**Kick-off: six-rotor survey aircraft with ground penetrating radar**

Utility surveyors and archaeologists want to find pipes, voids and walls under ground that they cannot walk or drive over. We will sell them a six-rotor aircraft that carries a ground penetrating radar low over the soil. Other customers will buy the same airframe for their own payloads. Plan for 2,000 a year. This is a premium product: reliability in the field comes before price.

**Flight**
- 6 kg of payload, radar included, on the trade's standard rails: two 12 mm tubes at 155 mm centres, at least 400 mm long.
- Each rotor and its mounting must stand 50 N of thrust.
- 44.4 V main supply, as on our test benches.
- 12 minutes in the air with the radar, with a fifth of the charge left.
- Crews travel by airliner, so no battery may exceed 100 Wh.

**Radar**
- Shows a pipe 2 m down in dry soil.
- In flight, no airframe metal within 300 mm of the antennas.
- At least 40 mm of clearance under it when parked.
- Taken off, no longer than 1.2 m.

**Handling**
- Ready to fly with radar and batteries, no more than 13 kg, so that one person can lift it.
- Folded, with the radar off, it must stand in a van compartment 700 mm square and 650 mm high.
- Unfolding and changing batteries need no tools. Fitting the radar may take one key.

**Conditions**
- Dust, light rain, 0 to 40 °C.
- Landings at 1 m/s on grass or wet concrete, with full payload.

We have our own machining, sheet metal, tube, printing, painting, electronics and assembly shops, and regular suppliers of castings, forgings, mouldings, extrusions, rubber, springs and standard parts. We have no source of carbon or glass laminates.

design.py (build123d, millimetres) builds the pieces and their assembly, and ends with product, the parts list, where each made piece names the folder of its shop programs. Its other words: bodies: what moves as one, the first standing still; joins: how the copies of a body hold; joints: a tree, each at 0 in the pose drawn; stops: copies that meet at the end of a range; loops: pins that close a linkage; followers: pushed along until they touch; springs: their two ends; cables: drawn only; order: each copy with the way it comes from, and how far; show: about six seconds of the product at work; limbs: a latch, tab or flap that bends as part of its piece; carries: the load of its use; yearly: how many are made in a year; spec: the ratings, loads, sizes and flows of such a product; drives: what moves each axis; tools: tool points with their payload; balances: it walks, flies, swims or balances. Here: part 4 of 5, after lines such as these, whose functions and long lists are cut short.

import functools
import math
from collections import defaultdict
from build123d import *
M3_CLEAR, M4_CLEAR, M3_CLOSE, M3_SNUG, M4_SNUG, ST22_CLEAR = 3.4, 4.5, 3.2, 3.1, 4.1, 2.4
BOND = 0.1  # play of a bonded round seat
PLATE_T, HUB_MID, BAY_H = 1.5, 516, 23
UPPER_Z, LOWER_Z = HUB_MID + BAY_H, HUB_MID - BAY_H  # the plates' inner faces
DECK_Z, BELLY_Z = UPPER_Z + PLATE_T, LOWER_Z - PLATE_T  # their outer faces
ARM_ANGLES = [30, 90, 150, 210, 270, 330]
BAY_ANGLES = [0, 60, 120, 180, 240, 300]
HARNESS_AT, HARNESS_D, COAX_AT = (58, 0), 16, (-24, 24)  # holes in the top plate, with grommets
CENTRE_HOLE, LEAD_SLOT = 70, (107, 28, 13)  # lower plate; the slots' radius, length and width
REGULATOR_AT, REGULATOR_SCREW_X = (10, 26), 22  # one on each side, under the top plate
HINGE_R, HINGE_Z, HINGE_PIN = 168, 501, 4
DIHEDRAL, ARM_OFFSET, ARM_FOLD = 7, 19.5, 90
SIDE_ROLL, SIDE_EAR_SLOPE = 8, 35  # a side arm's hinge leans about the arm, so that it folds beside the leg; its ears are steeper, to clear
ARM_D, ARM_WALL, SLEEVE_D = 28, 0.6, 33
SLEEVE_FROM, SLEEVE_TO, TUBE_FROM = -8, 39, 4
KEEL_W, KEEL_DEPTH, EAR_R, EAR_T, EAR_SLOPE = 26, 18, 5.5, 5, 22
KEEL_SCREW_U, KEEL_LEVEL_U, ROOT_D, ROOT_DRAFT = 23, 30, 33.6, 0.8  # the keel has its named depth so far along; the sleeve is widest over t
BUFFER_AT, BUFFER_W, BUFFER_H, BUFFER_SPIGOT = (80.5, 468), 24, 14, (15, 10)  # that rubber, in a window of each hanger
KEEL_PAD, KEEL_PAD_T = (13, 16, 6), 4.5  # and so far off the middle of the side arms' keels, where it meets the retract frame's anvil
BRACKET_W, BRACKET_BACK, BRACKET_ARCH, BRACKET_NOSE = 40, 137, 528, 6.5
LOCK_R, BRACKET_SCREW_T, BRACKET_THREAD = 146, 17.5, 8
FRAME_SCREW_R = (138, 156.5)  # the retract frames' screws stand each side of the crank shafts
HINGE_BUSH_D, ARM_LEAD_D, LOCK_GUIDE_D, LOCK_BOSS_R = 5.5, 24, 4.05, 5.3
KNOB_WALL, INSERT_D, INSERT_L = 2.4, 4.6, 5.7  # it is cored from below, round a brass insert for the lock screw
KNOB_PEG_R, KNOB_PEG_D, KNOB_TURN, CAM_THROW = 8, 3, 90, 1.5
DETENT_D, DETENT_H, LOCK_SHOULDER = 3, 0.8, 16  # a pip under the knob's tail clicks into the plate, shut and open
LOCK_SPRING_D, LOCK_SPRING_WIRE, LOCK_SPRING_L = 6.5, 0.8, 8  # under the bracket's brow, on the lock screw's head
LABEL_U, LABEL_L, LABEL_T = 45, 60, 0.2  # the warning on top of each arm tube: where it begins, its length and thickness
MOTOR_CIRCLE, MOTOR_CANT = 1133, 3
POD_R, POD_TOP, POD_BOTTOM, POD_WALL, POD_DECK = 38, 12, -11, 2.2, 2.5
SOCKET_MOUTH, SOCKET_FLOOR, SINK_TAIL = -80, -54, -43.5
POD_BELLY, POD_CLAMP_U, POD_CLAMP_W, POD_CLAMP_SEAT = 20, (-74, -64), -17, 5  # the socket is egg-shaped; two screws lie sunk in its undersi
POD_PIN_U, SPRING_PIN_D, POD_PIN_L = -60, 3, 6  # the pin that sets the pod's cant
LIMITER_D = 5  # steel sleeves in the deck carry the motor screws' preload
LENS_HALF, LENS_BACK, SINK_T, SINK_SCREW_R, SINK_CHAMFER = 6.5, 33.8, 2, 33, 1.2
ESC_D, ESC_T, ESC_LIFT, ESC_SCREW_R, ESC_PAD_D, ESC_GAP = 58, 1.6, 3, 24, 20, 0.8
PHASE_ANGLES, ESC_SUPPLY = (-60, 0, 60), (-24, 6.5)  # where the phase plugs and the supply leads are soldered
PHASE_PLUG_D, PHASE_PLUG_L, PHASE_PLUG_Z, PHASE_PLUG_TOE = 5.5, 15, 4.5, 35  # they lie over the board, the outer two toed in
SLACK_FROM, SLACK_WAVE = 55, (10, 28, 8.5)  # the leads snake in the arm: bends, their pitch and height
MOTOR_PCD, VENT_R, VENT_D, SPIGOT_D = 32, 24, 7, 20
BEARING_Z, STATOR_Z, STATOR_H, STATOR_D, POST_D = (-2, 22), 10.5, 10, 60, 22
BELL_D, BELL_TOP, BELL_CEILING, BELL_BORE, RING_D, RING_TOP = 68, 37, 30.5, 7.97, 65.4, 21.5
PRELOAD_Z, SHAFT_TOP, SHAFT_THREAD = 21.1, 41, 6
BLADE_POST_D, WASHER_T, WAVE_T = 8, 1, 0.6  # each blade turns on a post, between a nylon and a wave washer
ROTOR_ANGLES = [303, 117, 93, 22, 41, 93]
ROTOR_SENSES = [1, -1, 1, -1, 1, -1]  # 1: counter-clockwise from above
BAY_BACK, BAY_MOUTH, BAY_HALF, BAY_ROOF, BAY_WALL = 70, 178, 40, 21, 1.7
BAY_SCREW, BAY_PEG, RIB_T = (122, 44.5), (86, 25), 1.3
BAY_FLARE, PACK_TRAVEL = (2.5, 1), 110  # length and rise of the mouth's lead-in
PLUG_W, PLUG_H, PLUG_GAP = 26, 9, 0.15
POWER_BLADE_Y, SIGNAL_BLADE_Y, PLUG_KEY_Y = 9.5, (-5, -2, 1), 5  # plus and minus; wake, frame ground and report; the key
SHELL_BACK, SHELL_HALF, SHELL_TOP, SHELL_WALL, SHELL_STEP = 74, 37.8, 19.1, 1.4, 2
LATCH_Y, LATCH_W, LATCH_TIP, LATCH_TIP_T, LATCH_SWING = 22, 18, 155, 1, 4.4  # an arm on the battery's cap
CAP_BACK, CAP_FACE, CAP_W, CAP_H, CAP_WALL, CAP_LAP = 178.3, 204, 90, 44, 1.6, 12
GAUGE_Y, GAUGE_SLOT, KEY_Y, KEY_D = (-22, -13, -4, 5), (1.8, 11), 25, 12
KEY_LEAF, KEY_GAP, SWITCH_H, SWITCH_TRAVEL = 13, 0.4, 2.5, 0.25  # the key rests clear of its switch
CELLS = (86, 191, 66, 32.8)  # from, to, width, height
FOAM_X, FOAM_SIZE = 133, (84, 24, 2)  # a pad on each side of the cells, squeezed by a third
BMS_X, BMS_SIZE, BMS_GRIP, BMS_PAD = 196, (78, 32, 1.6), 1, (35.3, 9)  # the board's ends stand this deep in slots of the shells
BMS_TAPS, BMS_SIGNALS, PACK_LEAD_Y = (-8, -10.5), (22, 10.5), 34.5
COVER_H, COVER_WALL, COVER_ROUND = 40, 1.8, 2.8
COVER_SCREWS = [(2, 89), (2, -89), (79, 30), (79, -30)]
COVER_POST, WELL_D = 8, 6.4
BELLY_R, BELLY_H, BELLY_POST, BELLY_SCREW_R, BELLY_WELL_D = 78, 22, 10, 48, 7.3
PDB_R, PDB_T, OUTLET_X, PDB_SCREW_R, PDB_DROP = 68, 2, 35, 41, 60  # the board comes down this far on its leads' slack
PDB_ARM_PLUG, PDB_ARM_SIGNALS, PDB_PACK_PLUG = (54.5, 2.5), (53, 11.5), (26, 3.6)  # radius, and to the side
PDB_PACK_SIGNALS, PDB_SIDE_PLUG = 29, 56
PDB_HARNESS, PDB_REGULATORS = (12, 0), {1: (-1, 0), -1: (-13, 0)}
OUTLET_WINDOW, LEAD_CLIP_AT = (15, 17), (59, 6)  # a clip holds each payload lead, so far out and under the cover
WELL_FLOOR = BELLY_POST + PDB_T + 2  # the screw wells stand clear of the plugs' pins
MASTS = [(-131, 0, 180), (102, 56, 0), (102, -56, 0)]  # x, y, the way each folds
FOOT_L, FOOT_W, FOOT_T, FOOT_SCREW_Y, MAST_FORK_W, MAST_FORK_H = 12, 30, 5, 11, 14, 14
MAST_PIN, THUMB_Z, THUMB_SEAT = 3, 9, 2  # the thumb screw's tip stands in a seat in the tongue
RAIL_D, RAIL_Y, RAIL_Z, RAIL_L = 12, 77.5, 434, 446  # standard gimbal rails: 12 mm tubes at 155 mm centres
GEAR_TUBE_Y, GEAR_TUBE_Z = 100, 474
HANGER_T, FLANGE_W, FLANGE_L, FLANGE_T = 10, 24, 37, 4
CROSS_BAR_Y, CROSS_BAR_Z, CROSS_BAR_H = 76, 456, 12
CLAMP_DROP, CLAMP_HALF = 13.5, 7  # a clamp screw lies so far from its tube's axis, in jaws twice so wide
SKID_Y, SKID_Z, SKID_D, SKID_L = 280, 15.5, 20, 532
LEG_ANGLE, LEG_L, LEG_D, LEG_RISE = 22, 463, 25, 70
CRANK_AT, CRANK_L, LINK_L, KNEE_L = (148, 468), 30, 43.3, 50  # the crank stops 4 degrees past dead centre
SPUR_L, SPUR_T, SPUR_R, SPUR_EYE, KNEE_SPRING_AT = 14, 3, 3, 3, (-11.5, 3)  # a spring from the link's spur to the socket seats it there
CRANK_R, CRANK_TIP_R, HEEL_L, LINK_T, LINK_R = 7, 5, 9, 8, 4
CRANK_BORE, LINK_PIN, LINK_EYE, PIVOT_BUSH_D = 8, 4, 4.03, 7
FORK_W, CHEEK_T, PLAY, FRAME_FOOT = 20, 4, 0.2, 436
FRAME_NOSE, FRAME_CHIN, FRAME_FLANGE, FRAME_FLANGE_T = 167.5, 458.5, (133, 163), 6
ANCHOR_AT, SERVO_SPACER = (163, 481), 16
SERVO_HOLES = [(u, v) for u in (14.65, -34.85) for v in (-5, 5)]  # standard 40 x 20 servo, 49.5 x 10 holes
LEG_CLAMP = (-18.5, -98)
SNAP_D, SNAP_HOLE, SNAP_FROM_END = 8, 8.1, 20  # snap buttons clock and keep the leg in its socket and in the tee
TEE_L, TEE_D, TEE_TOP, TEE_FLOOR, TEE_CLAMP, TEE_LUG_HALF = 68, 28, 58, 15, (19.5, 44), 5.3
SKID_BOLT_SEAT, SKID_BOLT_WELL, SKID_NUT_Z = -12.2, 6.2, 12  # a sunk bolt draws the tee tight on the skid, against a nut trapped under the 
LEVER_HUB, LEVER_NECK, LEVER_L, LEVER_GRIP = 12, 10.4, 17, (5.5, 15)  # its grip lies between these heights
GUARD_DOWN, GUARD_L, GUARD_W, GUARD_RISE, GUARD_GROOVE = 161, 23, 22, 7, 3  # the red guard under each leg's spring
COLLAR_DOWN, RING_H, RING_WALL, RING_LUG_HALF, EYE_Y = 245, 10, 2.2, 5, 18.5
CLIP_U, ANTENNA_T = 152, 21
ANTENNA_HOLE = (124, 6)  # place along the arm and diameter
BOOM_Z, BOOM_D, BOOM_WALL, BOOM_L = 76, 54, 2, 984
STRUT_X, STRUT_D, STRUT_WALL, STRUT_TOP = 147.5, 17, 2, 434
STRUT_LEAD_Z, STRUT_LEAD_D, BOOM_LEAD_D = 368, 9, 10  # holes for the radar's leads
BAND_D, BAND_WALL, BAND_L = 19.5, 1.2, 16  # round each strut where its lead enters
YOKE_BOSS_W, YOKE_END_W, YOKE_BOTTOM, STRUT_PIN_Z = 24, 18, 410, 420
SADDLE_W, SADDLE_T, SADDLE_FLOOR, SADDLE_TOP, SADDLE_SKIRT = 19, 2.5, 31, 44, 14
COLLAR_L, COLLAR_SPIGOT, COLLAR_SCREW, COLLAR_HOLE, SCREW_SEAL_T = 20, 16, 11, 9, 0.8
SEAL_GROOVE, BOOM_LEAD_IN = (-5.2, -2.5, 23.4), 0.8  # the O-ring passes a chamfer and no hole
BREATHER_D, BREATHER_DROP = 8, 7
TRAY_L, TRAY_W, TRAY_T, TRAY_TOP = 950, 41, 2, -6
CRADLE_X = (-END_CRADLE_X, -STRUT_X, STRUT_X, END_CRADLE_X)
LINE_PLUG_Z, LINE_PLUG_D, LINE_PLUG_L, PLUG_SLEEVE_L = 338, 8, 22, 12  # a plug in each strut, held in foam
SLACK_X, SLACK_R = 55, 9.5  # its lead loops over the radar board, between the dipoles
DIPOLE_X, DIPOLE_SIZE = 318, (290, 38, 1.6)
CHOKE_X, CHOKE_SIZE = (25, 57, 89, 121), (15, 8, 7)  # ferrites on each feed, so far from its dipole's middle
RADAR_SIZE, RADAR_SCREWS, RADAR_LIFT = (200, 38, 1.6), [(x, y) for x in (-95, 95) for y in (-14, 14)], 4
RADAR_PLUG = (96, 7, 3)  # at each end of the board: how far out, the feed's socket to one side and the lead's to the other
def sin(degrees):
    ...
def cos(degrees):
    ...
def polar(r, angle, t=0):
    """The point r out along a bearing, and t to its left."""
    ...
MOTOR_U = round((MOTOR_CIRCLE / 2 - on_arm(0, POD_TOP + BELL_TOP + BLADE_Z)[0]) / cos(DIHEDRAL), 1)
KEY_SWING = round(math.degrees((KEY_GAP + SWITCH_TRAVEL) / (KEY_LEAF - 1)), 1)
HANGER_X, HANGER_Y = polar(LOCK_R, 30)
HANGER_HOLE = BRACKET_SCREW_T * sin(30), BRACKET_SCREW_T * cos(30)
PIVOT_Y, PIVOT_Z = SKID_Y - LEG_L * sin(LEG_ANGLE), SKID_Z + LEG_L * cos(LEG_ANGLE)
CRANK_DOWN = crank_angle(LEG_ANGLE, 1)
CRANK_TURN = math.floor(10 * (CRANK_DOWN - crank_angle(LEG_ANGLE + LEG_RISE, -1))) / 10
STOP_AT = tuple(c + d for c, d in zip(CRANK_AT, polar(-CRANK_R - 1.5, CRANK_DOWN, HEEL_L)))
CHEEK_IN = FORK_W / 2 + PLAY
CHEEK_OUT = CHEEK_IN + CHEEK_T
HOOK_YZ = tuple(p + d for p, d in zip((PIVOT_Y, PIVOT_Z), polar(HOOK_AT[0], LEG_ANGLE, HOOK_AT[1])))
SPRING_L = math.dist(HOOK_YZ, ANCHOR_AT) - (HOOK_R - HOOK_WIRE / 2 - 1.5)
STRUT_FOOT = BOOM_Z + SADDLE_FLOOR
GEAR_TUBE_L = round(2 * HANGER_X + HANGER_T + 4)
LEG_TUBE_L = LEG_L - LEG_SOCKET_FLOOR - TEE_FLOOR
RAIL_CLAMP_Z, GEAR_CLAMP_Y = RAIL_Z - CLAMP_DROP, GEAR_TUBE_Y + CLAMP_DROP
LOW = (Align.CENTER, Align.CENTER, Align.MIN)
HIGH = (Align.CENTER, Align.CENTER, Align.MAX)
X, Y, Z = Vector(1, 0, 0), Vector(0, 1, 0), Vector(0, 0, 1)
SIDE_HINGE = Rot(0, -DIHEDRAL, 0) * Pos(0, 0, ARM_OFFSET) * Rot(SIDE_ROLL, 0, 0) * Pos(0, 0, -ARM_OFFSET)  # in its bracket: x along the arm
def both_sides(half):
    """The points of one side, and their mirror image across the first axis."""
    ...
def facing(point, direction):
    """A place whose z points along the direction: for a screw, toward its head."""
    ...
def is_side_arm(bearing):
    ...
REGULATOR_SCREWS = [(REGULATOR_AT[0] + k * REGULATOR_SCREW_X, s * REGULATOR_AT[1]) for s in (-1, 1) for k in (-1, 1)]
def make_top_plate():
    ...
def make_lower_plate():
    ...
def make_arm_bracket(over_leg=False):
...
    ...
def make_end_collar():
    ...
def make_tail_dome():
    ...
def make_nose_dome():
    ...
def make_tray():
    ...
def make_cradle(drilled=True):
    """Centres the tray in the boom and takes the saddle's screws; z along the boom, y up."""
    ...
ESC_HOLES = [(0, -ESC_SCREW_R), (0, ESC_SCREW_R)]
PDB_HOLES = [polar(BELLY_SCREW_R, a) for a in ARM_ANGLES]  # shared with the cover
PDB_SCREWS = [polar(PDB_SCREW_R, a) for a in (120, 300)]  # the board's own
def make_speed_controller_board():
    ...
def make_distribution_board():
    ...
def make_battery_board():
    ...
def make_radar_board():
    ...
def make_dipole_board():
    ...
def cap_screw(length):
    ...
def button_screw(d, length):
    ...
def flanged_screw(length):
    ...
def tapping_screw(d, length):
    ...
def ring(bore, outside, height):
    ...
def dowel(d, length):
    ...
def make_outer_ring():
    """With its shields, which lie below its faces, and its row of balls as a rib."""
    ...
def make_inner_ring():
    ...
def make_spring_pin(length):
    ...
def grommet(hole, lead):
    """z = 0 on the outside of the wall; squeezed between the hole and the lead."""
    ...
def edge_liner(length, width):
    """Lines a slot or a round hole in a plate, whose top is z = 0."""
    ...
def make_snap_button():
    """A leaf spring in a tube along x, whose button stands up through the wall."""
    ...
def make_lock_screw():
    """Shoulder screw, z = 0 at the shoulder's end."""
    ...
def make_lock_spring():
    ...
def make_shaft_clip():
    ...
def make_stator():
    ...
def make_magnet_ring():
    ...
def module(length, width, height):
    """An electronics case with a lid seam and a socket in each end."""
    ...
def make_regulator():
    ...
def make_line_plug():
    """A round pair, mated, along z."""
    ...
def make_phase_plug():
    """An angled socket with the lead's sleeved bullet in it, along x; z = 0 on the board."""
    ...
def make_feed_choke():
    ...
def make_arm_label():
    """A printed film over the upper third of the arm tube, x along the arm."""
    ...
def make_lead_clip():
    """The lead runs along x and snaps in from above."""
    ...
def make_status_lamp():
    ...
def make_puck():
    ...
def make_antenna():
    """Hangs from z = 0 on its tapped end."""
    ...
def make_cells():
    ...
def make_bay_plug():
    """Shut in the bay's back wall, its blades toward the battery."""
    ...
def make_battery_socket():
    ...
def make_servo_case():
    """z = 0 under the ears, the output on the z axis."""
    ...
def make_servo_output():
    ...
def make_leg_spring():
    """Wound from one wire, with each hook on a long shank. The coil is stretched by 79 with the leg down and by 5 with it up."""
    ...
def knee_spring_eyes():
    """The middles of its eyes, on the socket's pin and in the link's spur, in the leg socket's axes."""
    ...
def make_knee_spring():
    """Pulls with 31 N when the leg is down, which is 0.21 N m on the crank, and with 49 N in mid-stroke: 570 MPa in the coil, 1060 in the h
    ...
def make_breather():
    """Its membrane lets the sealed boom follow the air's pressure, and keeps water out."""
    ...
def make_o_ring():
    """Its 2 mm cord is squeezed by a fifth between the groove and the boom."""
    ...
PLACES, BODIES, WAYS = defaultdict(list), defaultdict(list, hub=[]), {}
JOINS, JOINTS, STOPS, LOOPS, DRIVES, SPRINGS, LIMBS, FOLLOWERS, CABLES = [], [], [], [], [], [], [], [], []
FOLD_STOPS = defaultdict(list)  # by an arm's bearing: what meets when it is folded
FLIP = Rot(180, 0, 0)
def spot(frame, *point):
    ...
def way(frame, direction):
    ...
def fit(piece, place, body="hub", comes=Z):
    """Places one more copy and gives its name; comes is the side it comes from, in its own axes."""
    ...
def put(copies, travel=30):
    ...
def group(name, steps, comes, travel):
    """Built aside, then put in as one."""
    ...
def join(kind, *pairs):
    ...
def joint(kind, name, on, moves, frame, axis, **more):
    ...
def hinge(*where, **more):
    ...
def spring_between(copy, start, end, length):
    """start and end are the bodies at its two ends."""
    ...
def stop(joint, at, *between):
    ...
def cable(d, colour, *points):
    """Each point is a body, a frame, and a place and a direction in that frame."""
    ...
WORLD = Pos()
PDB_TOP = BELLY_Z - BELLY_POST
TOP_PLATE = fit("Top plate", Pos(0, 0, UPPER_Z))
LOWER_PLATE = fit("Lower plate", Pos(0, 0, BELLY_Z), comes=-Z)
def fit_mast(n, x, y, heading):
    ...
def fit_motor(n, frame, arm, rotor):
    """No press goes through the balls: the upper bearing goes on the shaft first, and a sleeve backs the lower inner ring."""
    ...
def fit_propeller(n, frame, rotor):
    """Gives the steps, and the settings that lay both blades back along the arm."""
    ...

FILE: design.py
def fit_arm(n, bearing):
    """Gives the steps for the arm and its lock, and those for its propeller. In service an arm is unplugged and slides out with its bracket."""
    arm, rotor, plan = f"arm {n}", f"rotor {n}", Rot(0, 0, bearing)
    pin_frame = plan * Pos(HINGE_R, 0, HINGE_Z)
    root = pin_frame * Rot(0, -DIHEDRAL, 0) * Pos(0, 0, ARM_OFFSET)
    pod_frame = root * Pos(MOTOR_U, 0, 0) * Rot(MOTOR_CANT * ROTOR_SENSES[n - 1], 0, 0)
    motor_frame, rim = pod_frame * Pos(0, 0, POD_TOP), pod_frame * Pos(0, 0, POD_BOTTOM)
    colour, side_arm = "Red" if cos(bearing) < -0.5 else "Black", is_side_arm(bearing)
    keel, fold_frame = (root * Rot(SIDE_ROLL, 0, 0), pin_frame * SIDE_HINGE) if side_arm else (root, pin_frame)

    steps = fit_motor(n, motor_frame, arm, rotor)
    pod = fit(f"{colour} motor pod", pod_frame, arm, -Z)
    seats = [pod_frame * Pos(*polar(MOTOR_PCD / 2, a), POD_TOP - POD_DECK) for a in range(45, 360, 90)]
    limiters = [fit("Deck sleeve", seat, arm) for seat in seats]
    motor_screws = [fit("Motor screw", seat * FLIP, arm) for seat in seats]
    lens = fit("Pod lens", pod_frame, arm, -Z)
    sink = fit(f"{colour} heat sink", rim, arm)
    pad = fit("Thermal pad", rim * Pos(0, 0, ESC_LIFT - ESC_GAP), arm)
    board = fit("Speed controller board", rim * Pos(0, 0, ESC_LIFT), arm)
    board_screws = [fit("Controller screw", rim * Pos(*p, ESC_LIFT + ESC_T), arm) for p in ESC_HOLES]
    plug_frames = [rim * Pos(*polar(VENT_R, a), ESC_LIFT + ESC_T) * Rot(0, 0, 180 + s * PHASE_PLUG_TOE) for s, a in zip((-1, 0, 1), PHASE_ANGLES)]
    plugs = [fit("Phase plug", place, arm) for place in plug_frames]
    sink_screws = [fit("Rim screw", rim * Pos(*polar(SINK_SCREW_R, a), -SINK_T) * FLIP, arm) for a in range(45, 360, 90)]
    arm_tube = fit(("Side arm tube" if side_arm else "Arm tube") + (" CW" if ROTOR_SENSES[n - 1] < 0 else ""), root * Pos(TUBE_FROM, 0, 0), arm, -X)
    pod_pin = fit("Pod pin", pod_frame * Pos(POD_PIN_U, 0, SLEEVE_D / 2 - POD_PIN_L), arm)
    clamp_screws = [fit("Pod clamp screw", pod_frame * facing((u, -POD_CLAMP_SEAT, POD_CLAMP_W), -Y), arm) for u in POD_CLAMP_U]
    join("glue", (lens, pod), (pad, sink))
    join("press", (pod_pin, pod), (pod_pin, arm_tube), *[(limiter, pod) for limiter in limiters])
    join("clamp", (pod, arm_tube))
    join("solder", *[(plug, board) for plug in plugs])
    # The phases are plugged while the heat sink hangs 45 mm under the pod, on their loops and on the slack of the leads in the arm.
    controller = [put(sink), put(pad), *group(f"plugged board {n}", [put(board), put(plugs, 10)], WAYS[board], 30), put(board_screws)]
    steps += [*group(f"pod {n}", [put(pod), put(limiters, 10)], WAYS[pod], 30), put(motor_screws), put(lens, 15),
              *group(f"speed controller {n}", controller, way(rim, -Z), 45),
              put(sink_screws), put(arm_tube, 40), put(pod_pin, 10), put(clamp_screws)]

    if side_arm:
        clip_frame = root * Pos(CLIP_U, 0, 0) * Plane(origin=(0, 0, 0), x_dir=Z, z_dir=X).location
        clip = fit("Antenna clip", clip_frame, arm, -Z)
        antenna = fit("Antenna", root * Pos(CLIP_U, ANTENNA_T, -RING_LUG_HALF), arm, -Z)
        antenna_screw = fit("Clamp cap screw", root * Pos(CLIP_U, ANTENNA_T, RING_LUG_HALF), arm)
        outlet = fit("Antenna grommet", root * facing((ANTENNA_HOLE[0], ARM_D / 2, 0), Y), arm)
        join("clamp", (clip, arm_tube))
        join("press", (outlet, arm_tube))
        steps += [put(clip, CLIP_U + 10), put(antenna), put(antenna_screw), put(outlet, 10)]

    sleeve = fit("Side root sleeve" if side_arm else "Root sleeve", root, arm, -X)
    bushes = [fit("Hinge bush", keel * facing((0, s * (KEEL_W / 2 - 4), -ARM_OFFSET), s * Y), arm) for s in (-1, 1)]
    keel_screw = fit("Deck screw", keel * Pos(KEEL_SCREW_U, 0, keel_w(KEEL_SCREW_U)) * FLIP, arm)
    join("glue", (arm_tube, sleeve))
    grommet = fit("Lead grommet", root * facing((TUBE_FROM, 0, 0), -X), arm)
    join("press", *[(other, sleeve) for other in (*bushes, grommet)])  # every bush and dowel is pressed until the flat ram lands on the face round it
    label = fit("Arm label", root * Pos(LABEL_U, 0, 0), arm)
    join("glue", (label, arm_tube))
    steps += [put(sleeve, 50), *[put(bush, 10) for bush in bushes], put(keel_screw), put(grommet, 20), put(label, 10)]
    if side_arm:
        pad_u = SLEEVE_TO - KEEL_PAD[0] / 2
        keel_pad = fit("Keel pad", keel * Pos(pad_u, KEEL_PAD_T, keel_w(pad_u)) * Rot(0, -ROOT_DRAFT, 0) * FLIP, arm)
        join("glue", (keel_pad, sleeve))
        steps.append(put(keel_pad, 10))
        FOLD_STOPS[bearing].insert(0, keel_pad)
    else:
        FOLD_STOPS[bearing].insert(0, sleeve)

    bracket = fit("Leg bracket" if side_arm else "Arm bracket", pin_frame, comes=-Z)
    bracket_screws = [fit("Bracket screw", plan * Pos(LOCK_R, s * BRACKET_SCREW_T, DECK_Z)) for s in (-1, 1)]
    pin = fit("Hinge pin", fold_frame * facing((0, -BRACKET_W / 2, 0), Y))
    knob_frame = plan * Pos(LOCK_R, 0, DECK_Z)
    knob = fit("Lock knob", knob_frame, f"lock {n}")
    insert = fit("Lock insert", knob_frame, f"lock {n}", -Z)
    spring = fit("Lock spring", knob_frame * Pos(0, 0, -LOCK_SHOULDER), comes=-Z)
    lock_screw = fit("Lock screw", knob_frame * FLIP, f"lock {n}")  # its shoulder seats on the insert, and it turns with the knob
    join("press", (pin, bracket), (insert, knob))
    joint("turn-slide", f"arm lock {n}", "hub", f"lock {n}", knob_frame, Z, range={"slide": [0, DETENT_H], "turn": [0, KNOB_TURN]}, holds_by=[knob, TOP_PLATE])
    FOLLOWERS.append({"joint": f"arm lock {n}.slide", "between": [knob, TOP_PLATE], "toward": -1})
    spring_between(spring, f"lock {n}", "hub", LOCK_SPRING_L)
    stop(f"arm lock {n}.turn", 0, knob, sleeve)
    stop(f"arm lock {n}.turn", KNOB_TURN, knob, TOP_PLATE)

    propeller, stowed = fit_propeller(n, motor_frame * Pos(0, 0, BELL_TOP) * Rot(0, 0, ROTOR_ANGLES[n - 1]), rotor)
    hinge(f"arm fold {n}", "hub", arm, fold_frame, Y, range=[0, ARM_FOLD], holds_by=[knob, sleeve], after={f"arm lock {n}.turn": KNOB_TURN, **stowed})
    stop(f"arm fold {n}", 0, sleeve, bracket)

    def harness(t, up):
        """From under the lower plate, through its slot, round the loop that the fold draws on, and into the arm; t to the side."""
        bends = [(BELLY_R + 4, BELLY_Z - 7, 0), (102, 496, 70), (117, 529, 0), (132, 516, -70), (148, 509, 25)]  # radius, height, climb
        return [*[("hub", plan, (r - up * sin(a), t, z + up * cos(a)), (cos(a), 0, sin(a))) for r, z, a in bends], (arm, root, (-2, t, up), X)]

    board_top, (bends, pitch, height) = POD_BOTTOM + ESC_LIFT + ESC_T, SLACK_WAVE
    for d, shade, s in ((3, "red", -1), (2, "grey", 0), (3, "black", 1)):
        plug = (PDB_R - 1, s * PDB_ARM_PLUG[1], PDB_TOP + 2.6) if s else (PDB_ARM_SIGNALS[0] + 3, PDB_ARM_SIGNALS[1], PDB_TOP + 1.5)
        over = [] if s else [("hub", plan, (PDB_R + 3, 3, PDB_TOP + 6.8), (1, -0.5, 0))]
        snake = [(arm, root, (SLACK_FROM + k * pitch, 3.4 * s, height * (-1) ** k), X) for k in range(bends)]
        cable(d, shade, ("hub", plan, plug, X), *over, *harness(3.4 * s, 0), (arm, root, (SLACK_FROM - pitch, 3.4 * s, 0), X), *snake,
              (arm, pod_frame, (SOCKET_FLOOR - 6, 3.4 * s, 0), X), (arm, pod_frame, (ESC_SUPPLY[0], s * ESC_SUPPLY[1], board_top + d / 2), X))
    for s, a, place in zip((-1, 0, 1), PHASE_ANGLES, plug_frames):
        x, y = polar(VENT_R, a)
        if s:
            loop = [((-13, s * 8, -2), -X), ((-20.5, s * 15, -0.5), s * Y), ((-13, s * 22, 1.5), X)]
        else:
            loop = [((-15, -7, 1.5), -X), ((-22.5, 0, 3.5), Y), ((-15, 7, 4.5), X), ((7, 0, 2.4), X)]
        cable(2.2, "black", (arm, place, (PHASE_PLUG_L, 0, PHASE_PLUG_Z), X), *[(arm, pod_frame, *point) for point in loop], (arm, pod_frame, (x - 7.2, y, 2.3), X),
              (arm, pod_frame, (x, y, POD_TOP - POD_DECK), Z), (arm, motor_frame, (x, y, STATOR_Z - 3), Z))
    if side_arm:
        s = round(sin(bearing))
        cable(1.6, "black", ("hub", WORLD, (-30, s * COAX_AT[1], DECK_Z + 8), X), *[("hub", WORLD, (COAX_AT[0], s * COAX_AT[1], DECK_Z + z), -Z) for z in (1.5, -5)],
              ("hub", plan, (31, 0, LOWER_Z + 4), -Z), ("hub", plan, (38, -5, BELLY_Z - 3.5), (1, -0.5, 0)), ("hub", plan, (BELLY_SCREW_R + 4, -8, BELLY_Z - 3), X),
              *harness(0, 3), *[(arm, root, (u, 6, 0), X) for u in (SLACK_FROM - 10, ANTENNA_HOLE[0] - 5)], (arm, root, (ANTENNA_HOLE[0], ARM_D / 2 - 3, 0), Y),
              (arm, root, (ANTENNA_HOLE[0], ARM_D / 2 + 1, 0), Y), (arm, root, (CLIP_U - 8, ANTENNA_T, -20), X))
    return [put(bracket), put(bracket_screws), *group(arm, steps, way(root, X), 40), put(pin, 50),
            *group(f"lock {n}", [put(knob), put(insert, 10)], WAYS[knob], 30), put(spring), put(lock_screw)], propeller

def fit_bay(n, bearing):
    """Gives the steps for the bay, its screws in the lower plate, and the steps for its battery."""
    frame, body = Rot(0, 0, bearing) * Pos(0, 0, HUB_MID), f"battery {n}"
    upper, lower = fit("Bay half", frame, comes=-Z), fit("Bay half", frame * FLIP)
    plug = fit("Bay plug", frame, comes=-Z)
    above, below = ([fit("Bay screw", frame * side * Pos(BAY_SCREW[0], s * BAY_SCREW[1], BAY_H + PLATE_T)) for s in (-1, 1)] for side in (WORLD, FLIP))

    shells = [fit("Battery shell", frame * side, body) for side in (FLIP, WORLD)]
    pads = [fit("Foam pad", frame * side * Pos(FOAM_X, 0, SHELL_TOP - SHELL_WALL), body, -Z) for side in (FLIP, WORLD)]
    cells, socket = fit("Cell block", frame, body), fit("Battery socket", frame, body)
    cap = fit("Battery cap", frame, body, X)
    face, rear = frame * Plane.YZ.offset(CAP_FACE - CAP_WALL).location, BMS_X - BMS_SIZE[2]
    leaf, back = face * Pos(KEY_Y, 0), frame * Plane.YZ.offset(rear).location
    key, guide = fit("Battery key", leaf, body, -Z), fit("Light guide", face, body, -Z)
    board = fit("Battery board", back, body, Y)
    LIMBS.append({"name": f"battery key {n}", "of": key, "box": [[-KEY_D, 1 - KEY_LEAF, -5], [KEY_D, KEY_D, 3]], "at": spot(leaf, 0, 1 - KEY_LEAF, -0.5), "axis": way(leaf, -X),
                  "range": [0, KEY_SWING]})
    LIMBS.append({"name": f"battery latch {n}", "of": cap, "box": [[LATCH_TIP - 1, LATCH_Y - LATCH_W, SHELL_TOP], [CAP_BACK - 0.1, LATCH_Y + LATCH_W, CAP_H]],
                  "at": spot(frame, CAP_BACK, LATCH_Y, (CAP_H - CAP_WALL) / 2), "axis": way(frame, -Y), "range": [0, LATCH_SWING]})
    joint("slide", body, "hub", body, frame * Pos(BAY_MOUTH, 0, 0), X, range=[-PLUG_GAP, PACK_TRAVEL], comes_out=True, holds_by=[cap, upper],
          after={f"battery latch {n}": LATCH_SWING})
    stop(body, -PLUG_GAP, socket, plug)
    join("weld", shells)
    join("glue", *[(cap, shell) for shell in shells], *zip(pads, shells), *[(cells, pad) for pad in pads], (key, cap), (guide, cap))
    # Cells, socket and board are soldered and plugged together on the bench and laid in the open shell; the cap carries no lead.
    pack = [put(shells[0]), put(pads[0]), put([cells, socket, board]), *group(f"battery lid {n}", [put(shells[1]), put(pads[1])], WAYS[shells[1]], 30),
            *group(f"battery cap {n}", [put(cap), put(key), put(guide)], WAYS[cap], 30)]

    def to_board(d, shade, t, radius, turn, end):
        """From the bay's plug part of the way round the hub, which is the slack that lets the distribution board down."""
        swirl = [("hub", frame * Rot(0, 0, a), (r, 0, z), (-0.25, 1, 0)) for a, r, z in ((32, radius, 0), (turn - 45, radius - 10, 2))]
        return cable(d, shade, ("hub", frame, (BAY_BACK - 8, t, 0), -X), *swirl,
                     *[("hub", frame * Rot(0, 0, turn), (*end, z), -Z) for z in (-12, PDB_TOP - HUB_MID)])

    for shade, s in (("red", 1), ("black", -1)):
        to_board(3, shade, s * POWER_BLADE_Y, 47 + 3 * s, 120, (PDB_PACK_PLUG[0], s * PDB_PACK_PLUG[1]))
        cable(3, shade, (body, frame, (rear, s * BMS_PAD[0], BMS_PAD[1]), -X), (body, frame, (CAP_BACK + 4, s * PACK_LEAD_Y, BMS_PAD[1]), -X),
              (body, frame, (CELLS[0] + 1, s * PACK_LEAD_Y, 4), -X), (body, frame, (SHELL_BACK + 5, s * PLUG_W / 2, 0), -s * Y))
        cable(3, shade, (body, frame, (rear, s * BMS_PAD[0], -BMS_PAD[1]), -X), (body, frame, (CELLS[1] - 6, s * (CELLS[2] / 2 + 1.5), -BMS_PAD[1]), -X))
    cable(1, "white", (body, frame, (BMS_X + 1.5, *BMS_TAPS), -Z), (body, frame, (BMS_X - 1.5, BMS_TAPS[0], -18.6), -X),
          (body, frame, (CELLS[1] - 4, BMS_TAPS[0], -CELLS[3] / 2 - 0.5), -X))
    cable(1.2, "grey", (body, frame, (BMS_X + 1.5, *BMS_SIGNALS), Z), (body, frame, (BMS_X - 1.5, BMS_SIGNALS[0] + 4, 18.4), (-1, 1, 0)),
          (body, frame, (CAP_BACK + 6, PACK_LEAD_Y, 14), -X), (body, frame, (CELLS[0], PACK_LEAD_Y, 12), -X), (body, frame, (SHELL_BACK + 6, 8, PLUG_H / 2), (0, -1, -1)))
    to_board(1.6, "grey", SIGNAL_BLADE_Y[1], 47, 150, (PDB_PACK_SIGNALS, 0))
    return [put(upper, 60), put(above), put(plug, 40), put(lower, 40)], below, group(body, pack, WAYS[cap], 140)


def fit_leg(name, side):
    """side is 1 for the right leg at +y. Gives the steps for the frame with its hangers and for the leg."""
    gear, leg, crank_body, link_body = Rot(0, 0, 90 - 90 * side), f"{name} leg", f"{name} crank", f"{name} link"
    aft = side * X
    frame = fit("Retract frame", gear)
    gear_tube = fit("Gear tube", gear * facing((-GEAR_TUBE_L / 2, GEAR_TUBE_Y, GEAR_TUBE_Z), X))
    hangers = [fit("Rail hanger", gear * Pos(s * HANGER_X, 0, 0), comes=s * X) for s in (-1, 1)]
    mounts = [fit("Hanger screw", gear * Pos(s * (HANGER_X + k * HANGER_HOLE[0]), HANGER_Y - k * HANGER_HOLE[1], BELLY_Z - FLANGE_T) * FLIP) for s in (-1, 1) for k in (-1, 1)]
    mounts += [fit("Frame screw", gear * Pos(s * BRACKET_SCREW_T, r, BELLY_Z - FRAME_FLANGE_T) * FLIP) for r in FRAME_SCREW_R for s in (-1, 1)]
    buffers = [fit("Fold buffer", gear * Pos(s * (HANGER_X + HANGER_T / 2), *BUFFER_AT) * Rot(0, 90 - 90 * s, 0), comes=X) for s in (-1, 1)]
    for turn, anvil in zip((60, 0, -60), (buffers[0], frame, buffers[1])):
        FOLD_STOPS[180 - 90 * side + turn].append(anvil)
    crank_bushes = [fit("Crank bush", gear * facing((s * CHEEK_IN, *CRANK_AT), s * X)) for s in (-1, 1)]
    stop_pin, anchor = (fit("Frame pin", gear * facing((-14, *at), X)) for at in (STOP_AT, ANCHOR_AT))
    tube_screws = [fit("Clamp cap screw", gear * Pos(s * HANGER_X, GEAR_CLAMP_Y, GEAR_TUBE_Z - CLAMP_HALF) * FLIP) for s in (-1, 1)]
    join("clamp", *[(hanger, gear_tube) for hanger in hangers])
    join("press", *[(other, frame) for other in (*crank_bushes, stop_pin, anchor)], *zip(buffers, hangers))
    carrier = [put(frame), put([stop_pin, anchor], 35), put(gear_tube, 160), *[put(h) for h in hangers], *[put(b, 15) for b in buffers]]

    crank_frame = gear * Pos(0, *CRANK_AT) * Rot(CRANK_DOWN, 0, 0)
    leg_frame = gear * Pos(0, PIVOT_Y, PIVOT_Z) * Rot(LEG_ANGLE, 0, 0)
    tip, knee = crank_frame * Pos(0, 0, -CRANK_L), leg_frame * Pos(0, 0, -KNEE_L)
    crank = fit("Retract crank", crank_frame, crank_body)
    link = fit("Retract link", Plane(tip.position, x_dir=knee.position - tip.position, z_dir=way(gear, X)).location, link_body, X)
    tip_pin = fit("Link pin", tip * facing((-FORK_W / 2, 0, 0), X), crank_body)
    shaft = fit("Crank shaft", crank_frame * Rot(0, 90 * side, 0), crank_body)
    cross_pin = fit("Crank pin", crank_frame * facing((0, 1 - CRANK_R, 0), Y), crank_body)
    ears = gear * Plane((side * (CHEEK_OUT + SERVO_SPACER + 2.5), *CRANK_AT), x_dir=Y, z_dir=-aft).location
    case = fit("Servo case", ears, comes=-Z)
    output = fit("Servo output", crank_frame * Rot(0, 90 * side, 0) * Pos(0, 0, CHEEK_OUT + SERVO_SPACER + 2.5) * FLIP, crank_body, -Z)
    spacers = [fit("Servo spacer", ears * Pos(*p, 2.5), comes=-Z) for p in SERVO_HOLES]
    servo_screws = [fit("Servo screw", ears * Pos(*p) * FLIP) for p in SERVO_HOLES]
    socket = fit("Leg socket", leg_frame, leg)
    bushes = [fit("Pivot bush", leg_frame * facing((s * (FORK_W / 2 - 5), 0, 0), s * X), leg) for s in (-1, 1)]
    pivot_pin = fit("Pivot pin", leg_frame * facing((-14, 0, 0), X))
    knee_pin = fit("Link pin", knee * facing((-FORK_W / 2, 0, 0), X), leg)
    spring_pin = fit("Knee spring pin", leg_frame * facing((-FORK_W / 2, *KNEE_SPRING_AT), X), leg)
    eye, spur = knee_spring_eyes()
    knee_spring = fit("Knee spring", leg_frame * Plane(eye, x_dir=X, z_dir=spur - eye).location, leg)
    spring_between(knee_spring, leg, link_body, (spur - eye).length)
    join("press", (tip_pin, crank), (cross_pin, crank), (cross_pin, shaft), (pivot_pin, frame), *[(other, socket) for other in (knee_pin, spring_pin, *bushes)])

    foot = leg_frame * Pos(0, 0, -LEG_L)
    leg_tube = fit("Leg tube", foot * Pos(0, 0, TEE_FLOOR), leg)
    tee_frame = foot * Rot(0, 0, 90 + 90 * side)  # both tees have their levers on the aircraft's left
    buttons = [fit("Snap button", at * Plane((0, 0, TEE_FLOOR + LEG_TUBE_L / 2 + s * (LEG_TUBE_L / 2 - SNAP_FROM_END)), x_dir=s * Z, z_dir=s * Y).location, leg, X)
               for s, at in ((-1, tee_frame), (1, foot))]
    guard = fit("Spring guard", leg_frame * Pos(0, 0, -GUARD_DOWN), leg, Y)
    socket_screw = fit("Clamp cap screw", leg_frame * facing((CLAMP_HALF, *LEG_CLAMP), X), leg)
    collar = fit("Spring collar", leg_frame * Pos(0, 0, -COLLAR_DOWN), leg)
    collar_screw, collar_nut = (fit(name, leg_frame * facing((s * RING_LUG_HALF, -EYE_Y, -COLLAR_DOWN), s * X), leg) for name, s in (("Clamp cap screw", 1), ("Lock nut", -1)))
    tee, skid = fit("Skid tee", tee_frame, leg), fit("Skid", foot * Plane((-SKID_L / 2, 0, 0), x_dir=Z, z_dir=X).location, leg)
    skid_bolt, skid_nut = fit("Skid bolt", foot * Pos(0, 0, SKID_BOLT_SEAT) * FLIP, leg), fit("Lock nut", foot * Pos(0, 0, SKID_NUT_Z), leg)
    bumpers = [fit("Skid bumper", foot * facing((s * SKID_L / 2, 0, 0), s * X), leg) for s in (-1, 1)]
    lug = tee_frame * Plane((TEE_LUG_HALF - 0.08, *TEE_CLAMP), x_dir=-Z, z_dir=X).location
    lever, bolt = fit("Clamp lever", lug, leg), fit("Clamp bolt", lug * Pos(0, 0, LEVER_NECK), leg)
    nut = fit("Lock nut", lug * Pos(0, 0, -2 * (TEE_LUG_HALF - 0.08)) * FLIP * Rot(0, 0, 30), leg)
    hook, top = Vector(spot(gear, 0, *HOOK_YZ)), Vector(spot(gear, 0, *ANCHOR_AT))
    spring = fit("Leg spring", Plane(hook, x_dir=X, z_dir=top - hook).location)
    spring_between(spring, leg, "hub", SPRING_L)
    join("snap", *[(button, leg_tube) for button in buttons], (buttons[0], tee), (buttons[1], socket))
    join("clamp", (socket, leg_tube), (collar, leg_tube), (tee, leg_tube))
    join("glue", (guard, leg_tube))
    join("press", (bolt, lever), *[(bumper, skid) for bumper in bumpers])

    hinge(f"{name} retract", "hub", crank_body, crank_frame, -X, range=[0, CRANK_TURN])
    hinge(f"{name} knee", crank_body, link_body, tip, X)  # no range of its own: it turns only as far as the linkage takes it
    hinge(f"{name} leg swing", "hub", leg, leg_frame, X, range=[-0.3, LEG_RISE])
    stop(f"{name} retract", 0, crank, stop_pin)
    LOOPS.append({"between": [link_body, leg], "at": spot(knee, 0, 0, 0), "axis": way(gear, X)})
    DRIVES.append({"joint": f"{name} retract", "by": [case, output], "rated": 1.6, "peak": 3.2, "speed": 30})
    for shade, t in (("orange", -1.4), ("red", 0), ("black", 1.4)):
        beside, notch_frame = Pos(t, 0, 0), Rot(0, 0, side * 60) * Pos(0, -side * t, 0)
        cable(1.3, shade, ("hub", beside, (55, side * 158, CRANK_AT[1]), side * Y), ("hub", beside, (55, side * 174, 450), -Z),
              ("hub", beside, (54, side * 150, 432), -side * Y), ("hub", beside, (48, side * 92, 458), (-0.1, -side, 0.9)),
              ("hub", notch_frame, (BELLY_R * cos(30) + 2, 0, BELLY_Z - 6), -X), ("hub", notch_frame, (PDB_SIDE_PLUG, 0, PDB_TOP + 2), -X))

    down = way(leg_frame, -Z)
    shank = [put(leg_tube), put(collar, 200), put(collar_screw), put(collar_nut), put(guard, 10), *[put(button, 70) for button in buttons]]
    lower = [put(tee), put(skid, 310), put(skid_nut, 50), put(skid_bolt, 35), *[put(b) for b in bumpers], *group(f"{name} shank", shank, WAYS[leg_tube], 60),
             put(lever), put(bolt), put(nut)]
    steps = [*[put(bush, 10) for bush in crank_bushes], *group(crank_body, [put(crank), put(link), put(tip_pin)], way(crank_frame, -Z), 70),
             put(shaft, 45), put(cross_pin),
             *group(f"{name} socket", [put(socket), *[put(b, 10) for b in bushes], put(spring_pin)], way(leg_frame, -Y), 45), put(pivot_pin, 35), put(knee_pin),
             put(spacers), put([case, output]), put(servo_screws), *group(leg, lower, down, 50), put(socket_screw),
             *[{"put": [coil], "in_place": "opened"} for coil in (knee_spring, spring)]]  # the springs are stretched and hooked on
    return [*group(f"{name} gear", carrier, (0, 0, -1), 30), put(mounts), put(tube_screws)], steps


def fit_electronics():
    """Gives the steps before the hub is closed, those on the loose lower plate, those after, and those once the servos are plugged in."""
    posts = [fit("Cover standoff", Pos(*p, DECK_Z)) for p in COVER_SCREWS]
    post_screws = [fit("Deck screw", Pos(*p, UPPER_Z) * FLIP) for p in COVER_SCREWS]
    grommets = [fit("Deck grommet", Pos(*HARNESS_AT, DECK_Z)), *[fit("Antenna grommet", Pos(*p, DECK_Z)) for p in both_sides([COAX_AT])]]
    regulators = [fit(name, Pos(REGULATOR_AT[0], s * REGULATOR_AT[1], UPPER_Z) * FLIP) for name, s in (("Regulator", 1), ("Avionics regulator", -1))]
    regulator_screws = [fit("Cover screw", Pos(*p, DECK_Z)) for p in REGULATOR_SCREWS]  # the top plate is their heat sink
    modules = [fit("Flight controller", Pos(14, 0, DECK_Z)), fit("Radio", Pos(-54, 0, DECK_Z)), *[fit("Inertial unit", Pos(10, s * 40, DECK_Z)) for s in (-1, 1)]]
    cover = fit("Top cover", Pos(0, 0, DECK_Z))
    cover_screws = [fit("Cover screw", Pos(*p, DECK_Z + COVER_POST + COVER_WALL)) for p in COVER_SCREWS]
    liners = [fit("Centre liner", Pos(0, 0, LOWER_Z)), *[fit("Slot liner", Rot(0, 0, a) * Pos(LEAD_SLOT[0], 0, LOWER_Z)) for a in ARM_ANGLES]]
    legs = [fit("Board standoff", Pos(*p, PDB_TOP), comes=-Z) for p in PDB_HOLES + PDB_SCREWS]
    leg_screws = [fit("Cover screw", Pos(*p, LOWER_Z)) for p in PDB_HOLES + PDB_SCREWS]
    board = fit("Distribution board", Pos(0, 0, PDB_TOP - PDB_T), comes=-Z)  # its inner plugs are mated while it hangs below the hub
    board_screws = [fit("Cover screw", Pos(*p, PDB_TOP - PDB_T) * FLIP) for p in PDB_SCREWS]
    belly = fit("Bottom cover", Pos(0, 0, BELLY_Z) * FLIP)
    belly_screws = [fit("Belly screw", Pos(*p, BELLY_Z - WELL_FLOOR - COVER_WALL) * FLIP) for p in PDB_HOLES]
    lamp = fit("Status lamp", Pos(102, 0, BELLY_Z) * FLIP)
    clips = [fit("Lead clip", Pos(s * LEAD_CLIP_AT[0], 0, BELLY_Z - BELLY_H) * FLIP) for s in (-1, 1)]
    join("glue", (lamp, LOWER_PLATE), *[(m, TOP_PLATE) for m in modules], *[(clip, belly) for clip in clips])  # adhesive pads that peel off
    join("press", *[(liner, LOWER_PLATE) for liner in liners], *[(other, TOP_PLATE) for other in grommets])

    def loose(d, shade, *points):
        cable(d, shade, *[("hub", WORLD, at, to) for at, to in points])

    def down_to(socket):
        return [((*socket, z), -Z) for z in (LOWER_Z + 8, PDB_TOP)]

    high, under, ends = DECK_Z + 8, UPPER_Z - 6, [REGULATOR_AT[0] + s * 25.5 for s in (-1, 1)]
    loose(3, "grey", ((46, 4, high), X), ((57, 2.5, UPPER_Z), -Z), ((44, 2, UPPER_Z - 15), -X), ((16, 16, UPPER_Z - 17), -X), ((2, 2, UPPER_Z - 19), -Y), *down_to(PDB_HARNESS))
    loose(2, "red", ((46, -4, high), X), ((57, -3, UPPER_Z), -Z), ((50, -16, under), (-1, -1, 0)), ((ends[1], -REGULATOR_AT[1], under), -X))
    loose(2, "grey", ((-30, 0, high), X), ((-18, 0, high), X))
    loose(2, "grey", ((88, 0, BELLY_Z - 5), -X), ((BELLY_R * cos(30), 0, BELLY_Z - 6), -X), ((PDB_SIDE_PLUG, 0, PDB_TOP + 1.5), -X))
    for s in (-1, 1):
        loose(2.4, "red", ((ends[0], s * (REGULATOR_AT[1] + 8), under), -X), ((-42, s * 20, under - 2), -s * Y), ((-24, s * 4, under - 6), X), *down_to(PDB_REGULATORS[s]))
        loose(2, "grey", ((27, s * 40, high), X), ((57, s * 22, high + 3), -s * Y), ((46, s * 10, high), -X))
        face = BELLY_Z - BELLY_H
        loose(3, "red", ((s * OUTLET_X, 0, PDB_TOP - PDB_T), -Z), ((s * OUTLET_X, 0, face - 5), -Z), ((s * (OUTLET_X + 9.2), 0, face - 14.2), s * X),
              ((s * LEAD_CLIP_AT[0], 0, face - LEAD_CLIP_AT[1]), s * X), ((s * 88, 0, 432), (s * 0.3, 0, -1)), ((s * 106, 0, 384), (s * 0.7, 0, -1)),
              ((s * (STRUT_X - 12), 0, STRUT_LEAD_Z), s * X), ((s * (STRUT_X - 5), 0, STRUT_LEAD_Z), s * X), ((s * (STRUT_X + 4.2), 0, STRUT_LEAD_Z - 10), -Z),
              ((s * STRUT_X, 0, LINE_PLUG_Z + LINE_PLUG_L / 2), (-s * 0.5, 0, -1)))
    return ([put(grommets, 10), put(posts), put(post_screws), put(regulators), put(regulator_screws)], [put(liners, 10), put(legs), put(leg_screws)],
            [put(board, PDB_DROP), put(board_screws), put(lamp), put(modules), {"put": [cover], "path": [[0, 0, 32], [0, -260, 0]]}, put(cover_screws)],
            [put(belly), put(belly_screws), put(clips, 10)])


def fit_payload():
    rails = [fit("Rail", facing((-RAIL_L / 2, s * RAIL_Y, RAIL_Z), X)) for s in (-1, 1)]
    steps, clamping = [], []
    for s in (-1, 1):
        rail_screws = [fit("Clamp cap screw", facing((x * HANGER_X, s * (RAIL_Y + CLAMP_HALF), RAIL_CLAMP_Z), s * Y)) for x in (-1, 1)]
        bar_face = s * (HANGER_X - HANGER_T / 2)
        bar = fit("Cross bar", Plane((bar_face, 0, CROSS_BAR_Z), x_dir=Y, z_dir=-s * X).location)
        bar_screws = [fit("Bracket screw", facing((bar_face - s * PLATE_T, y * CROSS_BAR_Y, CROSS_BAR_Z), -s * X)) for y in (-1, 1)]
        steps += [put(bar, 10), put(bar_screws, 15)]
        clamping.append(put(rail_screws))
    steps += [put(rails, 380), *clamping]
    join("clamp", *[(f"Rail hanger-{k}", rails[k > 2]) for k in range(1, 5)])

    axis = Pos(0, 0, BOOM_Z)
    boom, tray = fit("Boom tube", axis, comes=X), fit("Tray", axis * Pos(0, 0, TRAY_TOP))
    dipoles = [fit("Dipole board", axis * Rot(0, 0, a) * Pos(DIPOLE_X, 0, TRAY_TOP)) for a in (0, 180)]
    cradles = [fit("Cradle", axis * Plane.YZ.offset(x).location, comes=Z if x > 0 else -Z) for x in CRADLE_X]
    posts = [fit("Radar standoff", axis * Pos(*p, TRAY_TOP)) for p in RADAR_SCREWS]
    radar = fit("Radar board", axis * Pos(0, 0, TRAY_TOP + RADAR_LIFT))
    radar_screws = [fit("Radar screw", axis * Pos(*p, TRAY_TOP + RADAR_LIFT + RADAR_SIZE[2])) for p in RADAR_SCREWS]
    radar_nuts = [fit("Lock nut", axis * Pos(*p, TRAY_TOP - TRAY_T) * FLIP) for p in RADAR_SCREWS]
    copper, chokes = TRAY_TOP + DIPOLE_SIZE[2], []
    for s, dipole in zip((1, -1), dipoles):
        chokes += [fit("Feed choke", axis * Pos(s * (DIPOLE_X - x), 0, copper)) for x in CHOKE_X]
        join("glue", *[(choke, dipole) for choke in chokes[-len(CHOKE_X):]])
    join("glue", *[(other, tray) for other in (*dipoles, *cradles)])
    inside = [put(tray), put(cradles[1], 350), put(cradles[2], 350), put(dipoles), put(cradles[0]), put(cradles[3]), put(chokes), put(posts), put(radar),
              put(radar_screws), put(radar_nuts)]
    socket_z = TRAY_TOP + RADAR_LIFT + RADAR_SIZE[2] + 1
    struts, caps, side_screws, plugging, pins = [], {}, [], [], []
    for s, end in ((-1, "Nose"), (1, "Tail")):
        frame = Rot(0, 0, 90 - 90 * s) * Pos(STRUT_X, 0, 0)
        yoke, strut = fit("Strut yoke", frame), fit("Strut", frame * Pos(0, 0, STRUT_FOOT))
        pins.append(put(fit("Strut screw", frame * facing((YOKE_BOSS_W / 2, 0, STRUT_PIN_Z), X))))
        band = fit("Strut band", frame * Pos(0, 0, STRUT_LEAD_Z))
        inlet = fit("Strut grommet", frame * facing((-BAND_D / 2, 0, STRUT_LEAD_Z), -X))
        plug, sleeve = fit("Line plug", frame * Pos(0, 0, LINE_PLUG_Z)), fit("Plug sleeve", frame * Pos(0, 0, LINE_PLUG_Z - PLUG_SLEEVE_L / 2))
        saddle = fit("Saddle", frame * axis, comes=X)
        jaws = [fit("Clamp cap screw", frame * facing((0, y * (RAIL_Y + CLAMP_HALF), RAIL_CLAMP_Z), y * Y)) for y in (-1, 1)]
        side_screws += [put(fit("Saddle screw", frame * facing((0, y * ((BOOM_D + BOND) / 2 + SADDLE_T), BOOM_Z), y * Y))) for y in (-1, 1)]
        mouth = Plane((s * BOOM_L / 2, 0, BOOM_Z), x_dir=s * Y, z_dir=s * X).location
        collar, seal = fit("End collar", mouth), fit("O-ring", mouth * Pos(0, 0, sum(SEAL_GROOVE[:2]) / 2), comes=-Z)
        crown = mouth * Rot(0, 0, -90) * Pos(0, 0, COLLAR_L)
        dome = fit(f"{end} dome", crown)
        screw_seal = fit("Screw seal", mouth * facing((BOOM_D / 2 + SCREW_SEAL_T - 1, 0, -COLLAR_SCREW), X))
        collar_screw = fit("Rim screw", mouth * facing((BOOM_D / 2 + SCREW_SEAL_T, 0, -COLLAR_SCREW), X))
        cap = [put(collar), put(seal, 20), put(dome)]
        if s < 0:
            breather = fit("Breather", crown * Pos(BREATHER_DROP, 0, 8))
            join("glue", (breather, dome))
            cap.append(put(breather))
        level, feed = BOOM_Z + 13, copper + CHOKE_SIZE[2] / 2
        cable(3, "red", *[("hub", frame, at, to) for at, to in (  # nothing but its choked feed passes over a dipole
            ((0, 0, LINE_PLUG_Z - LINE_PLUG_L / 2), -Z), ((0, 0, level + 11), -Z), ((-11, 0, level), -X), ((-45, -SLACK_R, level + 3), -X),
            ((SLACK_X - STRUT_X, -SLACK_R, level + 3), -X), ((SLACK_X - SLACK_R - STRUT_X, 0, level + 1), Y), ((SLACK_X - STRUT_X, SLACK_R, level), X),
            ((RADAR_PLUG[0] - 10 - STRUT_X, s * RADAR_PLUG[2], level - 1), X), ((RADAR_PLUG[0] - STRUT_X, s * RADAR_PLUG[2], BOOM_Z + socket_z + 1), -Z))])
        cable(2, "black", ("hub", axis, (s * RADAR_PLUG[0], -RADAR_PLUG[1], socket_z), s * X), ("hub", axis, (s * STRUT_X, -8, 3), s * X),
              *[("hub", axis, (s * (DIPOLE_X - x), 0, feed), s * X) for x in (CHOKE_X[-1] + CHOKE_SIZE[0] / 2, CHOKE_X[0] - CHOKE_SIZE[0] / 2)],
              ("hub", axis, (s * DIPOLE_X, 0, copper + 1), s * X))
        join("glue", (strut, saddle), (band, strut), (saddle, boom), (dome, collar))  # the saddle's bond also seals the holes under it
        join("press", (inlet, strut), (sleeve, strut), (sleeve, plug))
        join("clamp", *[(yoke, rail) for rail in rails])
        steps += [{"put": [yoke], "from": [s, 0, 0], "travel": 100}, *[put(j) for j in jaws]]
        struts += [put(saddle, 360), put(strut), put(band, 90)]
        plugging += [*group(f"{end} plug", [put(plug), put(sleeve, 20)], (0, 0, 1), 110), put(inlet, 10)]
        caps[s] = [*group(f"{end} cap", cap, (s, 0, 0), 30), put(screw_seal, 10), put(collar_screw)]
    # As the tray slides in, a cord draws each of its leads up a strut; it is plugged to the red lead at the strut's mouth and pushed back.
    # The whole payload comes off by its two strut screws and its two plugs under the hub.
    payload = [put(boom), *struts, *caps[1], *group("radar", inside, (-1, 0, 0), 980), *side_screws, *plugging, *caps[-1]]
    return steps + group("boom", payload, (0, 0, -1), 30) + pins


def fit_all():
    """Places every copy, and gives the order of assembly."""
    masts = [step for n, mast in enumerate(MASTS, 1) for step in fit_mast(n, *mast)]
    before, floor, after, belly = fit_electronics()
    arms = [fit_arm(n, a) for n, a in enumerate(ARM_ANGLES, 1)]
    bays = [fit_bay(n, a) for n, a in enumerate(BAY_ANGLES, 1)]
    legs = [fit_leg("left", -1), fit_leg("right", 1)]
    for n, a in enumerate(ARM_ANGLES, 1):
        stop(f"arm fold {n}", ARM_FOLD, *FOLD_STOPS[a])

    def of(items, k):
        return [step for item in items for step in item[k]]

    return [put(TOP_PLATE), *masts, *before, *of(arms, 0), *of(bays, 0), *group("floor", [put(LOWER_PLATE), *floor], (0, 0, -1), 30), put(of(bays, 1)),
            *after, *of(legs, 0), *of(legs, 1), *belly, *fit_payload(), *of(arms, 1), *of(bays, 2)]


ORDER = fit_all()


def copies(piece, shape):
    return [place * shape for place in PLACES[piece]]


if __name__ == "__main__":
    pod, sink = make_motor_pod(), make_heat_sink()
    assembly = Compound(children=[
        *copies("Top plate", make_top_plate()),  # Top plate
        *copies("Lower plate", make_lower_plate()),  # Lower plate
        *copies("Arm bracket", make_arm_bracket()),  # Arm bracket
        *copies("Leg bracket", make_leg_bracket()),  # Leg bracket
        *copies("Root sleeve", make_root_sleeve()),  # Root sleeve
        *copies("Side root sleeve", make_side_root_sleeve()),  # Side root sleeve
        *copies("Lock knob", make_lock_knob()),  # Lock knob
        *copies("Lock spring", make_lock_spring()),  # Lock spring
        *copies("Arm tube", make_arm_tube()),  # Arm tube
        *copies("Arm tube CW", make_arm_tube_cw()),  # Arm tube CW
        *copies("Side arm tube", make_side_arm_tube()),  # Side arm tube
        *copies("Side arm tube CW", make_side_arm_tube_cw()),  # Side arm tube CW
        *copies("Red motor pod", pod),  # Red motor pod
        *copies("Black motor pod", pod),  # Black motor pod
        *copies("Red heat sink", sink),  # Red heat sink
        *copies("Black heat sink", sink),  # Black heat sink
        *copies("Pod lens", make_pod_lens()),  # Pod lens
        *copies("Speed controller board", make_speed_controller_board()),  # Speed controller board
        *copies("Motor base", make_motor_base()),  # Motor base
        *copies("Motor bell", make_motor_bell()),  # Motor bell
        *copies("Motor shaft", make_motor_shaft()),  # Motor shaft
        *copies("Propeller yoke", make_prop_yoke()),  # Propeller yoke
        *copies("Propeller strap", make_prop_strap()),  # Propeller strap
        *copies("Blade CCW", make_blade_ccw()),  # Blade CCW
        *copies("Blade CW", make_blade_cw()),  # Blade CW

        *copies("Antenna clip", make_antenna_clip()),  # Antenna clip
        *copies("Bay half", make_bay_half()),  # Bay half
        *copies("Battery shell", make_battery_shell()),  # Battery shell
        *copies("Battery cap", make_battery_cap()),  # Battery cap
        *copies("Battery key", make_battery_key()),  # Battery key
        *copies("Light guide", make_light_guide()),  # Light guide
        *copies("Battery board", make_battery_board()),  # Battery board
        *copies("Top cover", make_top_cover()),  # Top cover
        *copies("Bottom cover", make_bottom_cover()),  # Bottom cover
        *copies("Distribution board", make_distribution_board()),  # Distribution board
        *copies("Mast foot", make_mast_foot()),  # Mast foot
        *copies("Mast post", make_mast_post()),  # Mast post
        *copies("Mast rod", make_mast_rod()),  # Mast rod
        *copies("Puck tray", make_puck_tray()),  # Puck tray
        *copies("Rail hanger", make_rail_hanger()),  # Rail hanger
        *copies("Fold buffer", make_fold_buffer()),  # Fold buffer
        *copies("Rail", make_rail()),  # Rail
        *copies("Gear tube", make_gear_tube()),  # Gear tube
        *copies("Cross bar", make_cross_bar()),  # Cross bar
        *copies("Retract frame", make_retract_frame()),  # Retract frame
        *copies("Retract crank", make_retract_crank()),  # Retract crank
        *copies("Retract link", make_retract_link()),  # Retract link
        *copies("Crank shaft", make_crank_shaft()),  # Crank shaft
        *copies("Leg socket", make_leg_socket()),  # Leg socket
        *copies("Leg tube", make_leg_tube()),  # Leg tube
        *copies("Spring collar", make_spring_collar()),  # Spring collar
        *copies("Spring guard", make_spring_guard()),  # Spring guard
        *copies("Skid tee", make_skid_tee()),  # Skid tee
        *copies("Clamp lever", make_clamp_lever()),  # Clamp lever
        *copies("Skid", make_skid()),  # Skid
        *copies("Skid bumper", make_skid_bumper()),  # Skid bumper
        *copies("Strut yoke", make_strut_yoke()),  # Strut yoke
        *copies("Strut", make_strut()),  # Strut
        *copies("Strut band", make_strut_band()),  # Strut band
        *copies("Saddle", make_saddle()),  # Saddle
        *copies("Boom tube", make_boom_tube()),  # Boom tube
        *copies("End collar", make_end_collar()),  # End collar
        *copies("Nose dome", make_nose_dome()),  # Nose dome
        *copies("Tail dome", make_tail_dome()),  # Tail dome
        *copies("Tray", make_tray()),  # Tray
        *copies("Cradle", make_cradle()),  # Cradle
        *copies("Radar board", make_radar_board()),  # Radar board
        *copies("Dipole board", make_dipole_board()),  # Dipole board
        *copies("Stator", make_stator()),  # Stator
        *copies("Magnet ring", make_magnet_ring()),  # Magnet ring
        *copies("Bearing outer ring", make_outer_ring()),  # Bearing outer ring
        *copies("Bearing inner ring", make_inner_ring()),  # Bearing inner ring
        *copies("Preload washer", ring(12.8, 15.6, BEARING_Z[1] - PRELOAD_Z)),  # Preload washer
        *copies("Shaft clip", make_shaft_clip()),  # Shaft clip
        *copies("Thermal pad", Cylinder(ESC_PAD_D / 2, 1, align=LOW)),  # Thermal pad
        *copies("Foam pad", Box(*FOAM_SIZE, align=HIGH)),  # Foam pad
        *copies("Cell block", make_cells()),  # Cell block
        *copies("Bay plug", make_bay_plug()),  # Bay plug
        *copies("Battery socket", make_battery_socket()),  # Battery socket
        *copies("Flight controller", module(64, 42, 20)),  # Flight controller
        *copies("Inertial unit", module(34, 27, 20)),  # Inertial unit
        *copies("Radio", module(48, 68, 21)),  # Radio
        *copies("Regulator", make_regulator()),  # Regulator
        *copies("Avionics regulator", make_regulator()),  # Avionics regulator
        *copies("Status lamp", make_status_lamp()),  # Status lamp
        *copies("Puck", make_puck()),  # Puck
        *copies("Antenna", make_antenna()),  # Antenna
        *copies("Servo case", make_servo_case()),  # Servo case
        *copies("Servo output", make_servo_output()),  # Servo output
        *copies("Leg spring", make_leg_spring()),  # Leg spring
        *copies("Knee spring", make_knee_spring()),  # Knee spring
        *copies("Snap button", make_snap_button()),  # Snap button
        *copies("Breather", make_breather()),  # Breather
        *copies("Line plug", make_line_plug()),  # Line plug
        *copies("Plug sleeve", ring(LINE_PLUG_D - 1, STRUT_D - 2 * STRUT_WALL + 1, PLUG_SLEEVE_L)),  # Plug sleeve
        *copies("Phase plug", make_phase_plug()),  # Phase plug
        *copies("Feed choke", make_feed_choke()),  # Feed choke
        *copies("Lead clip", make_lead_clip()),  # Lead clip
        *copies("Keel pad", Box(*KEEL_PAD, align=LOW)),  # Keel pad
        *copies("Arm label", make_arm_label()),  # Arm label
        *copies("O-ring", make_o_ring()),  # O-ring
        *copies("Lead grommet", ring(9.5, ARM_LEAD_D + 0.5, 6)),  # Lead grommet
        *copies("Strut grommet", grommet(STRUT_LEAD_D, 3)),  # Strut grommet
        *copies("Antenna grommet", grommet(ANTENNA_HOLE[1], 1.6)),  # Antenna grommet
        *copies("Deck grommet", edge_liner(HARNESS_D, HARNESS_D)),  # Deck grommet
        *copies("Centre liner", edge_liner(CENTRE_HOLE, CENTRE_HOLE)),  # Centre liner
        *copies("Slot liner", edge_liner(*LEAD_SLOT[1:])),  # Slot liner
        *copies("Screw seal", ring(2.2, 5, 1)),  # Screw seal
        *copies("Hinge bush", ring(HINGE_PIN + 0.04, HINGE_BUSH_D, 4)),  # Hinge bush
        *copies("Pivot bush", ring(5.04, PIVOT_BUSH_D, 5)),  # Pivot bush
        *copies("Crank bush", ring(CRANK_BORE + 0.04, 10, CHEEK_T)),  # Crank bush
        *copies("Deck sleeve", ring(M3_CLOSE, LIMITER_D, POD_DECK)),  # Deck sleeve
        *copies("Hinge pin", dowel(HINGE_PIN, BRACKET_W)),  # Hinge pin
        *copies("Link pin", dowel(LINK_PIN, FORK_W)),  # Link pin
        *copies("Pivot pin", dowel(5, 28)),  # Pivot pin
        *copies("Frame pin", dowel(3, 28)),  # Frame pin
        *copies("Mast pin", dowel(MAST_PIN, MAST_FORK_W)),  # Mast pin
        *copies("Knee spring pin", dowel(3, FORK_W)),  # Knee spring pin
        *copies("Crank pin", make_spring_pin(12)),  # Crank pin
        *copies("Pod pin", make_spring_pin(POD_PIN_L)),  # Pod pin
        *copies("Lock screw", make_lock_screw()),  # Lock screw
        *copies("Lock insert", ring(3, INSERT_D, INSERT_L)),  # Lock insert
        *copies("Blade washer", ring(8.4, 16, WASHER_T)),  # Blade washer
        *copies("Blade wave washer", ring(8.2, 14, WAVE_T)),  # Blade wave washer
        *copies("Blade screw", button_screw(4, 8)),  # Blade screw
        *copies("Shaft screw", cap_screw(8)),  # Shaft screw
        *copies("Yoke screw", button_screw(3, 20)),  # Yoke screw
        *copies("Motor screw", flanged_screw(8)),  # Motor screw
        *copies("Controller screw", button_screw(2.5, 6)),  # Controller screw
        *copies("Rim screw", tapping_screw(2.2, 8)),  # Rim screw
        *copies("Pod clamp screw", tapping_screw(2.2, 13)),  # Pod clamp screw
        *copies("Bay screw", tapping_screw(2.9, 9.5)),  # Bay screw
        *copies("Saddle screw", tapping_screw(2.9, 13)),  # Saddle screw
        *copies("Strut screw", button_screw(4, 25)),  # Strut screw
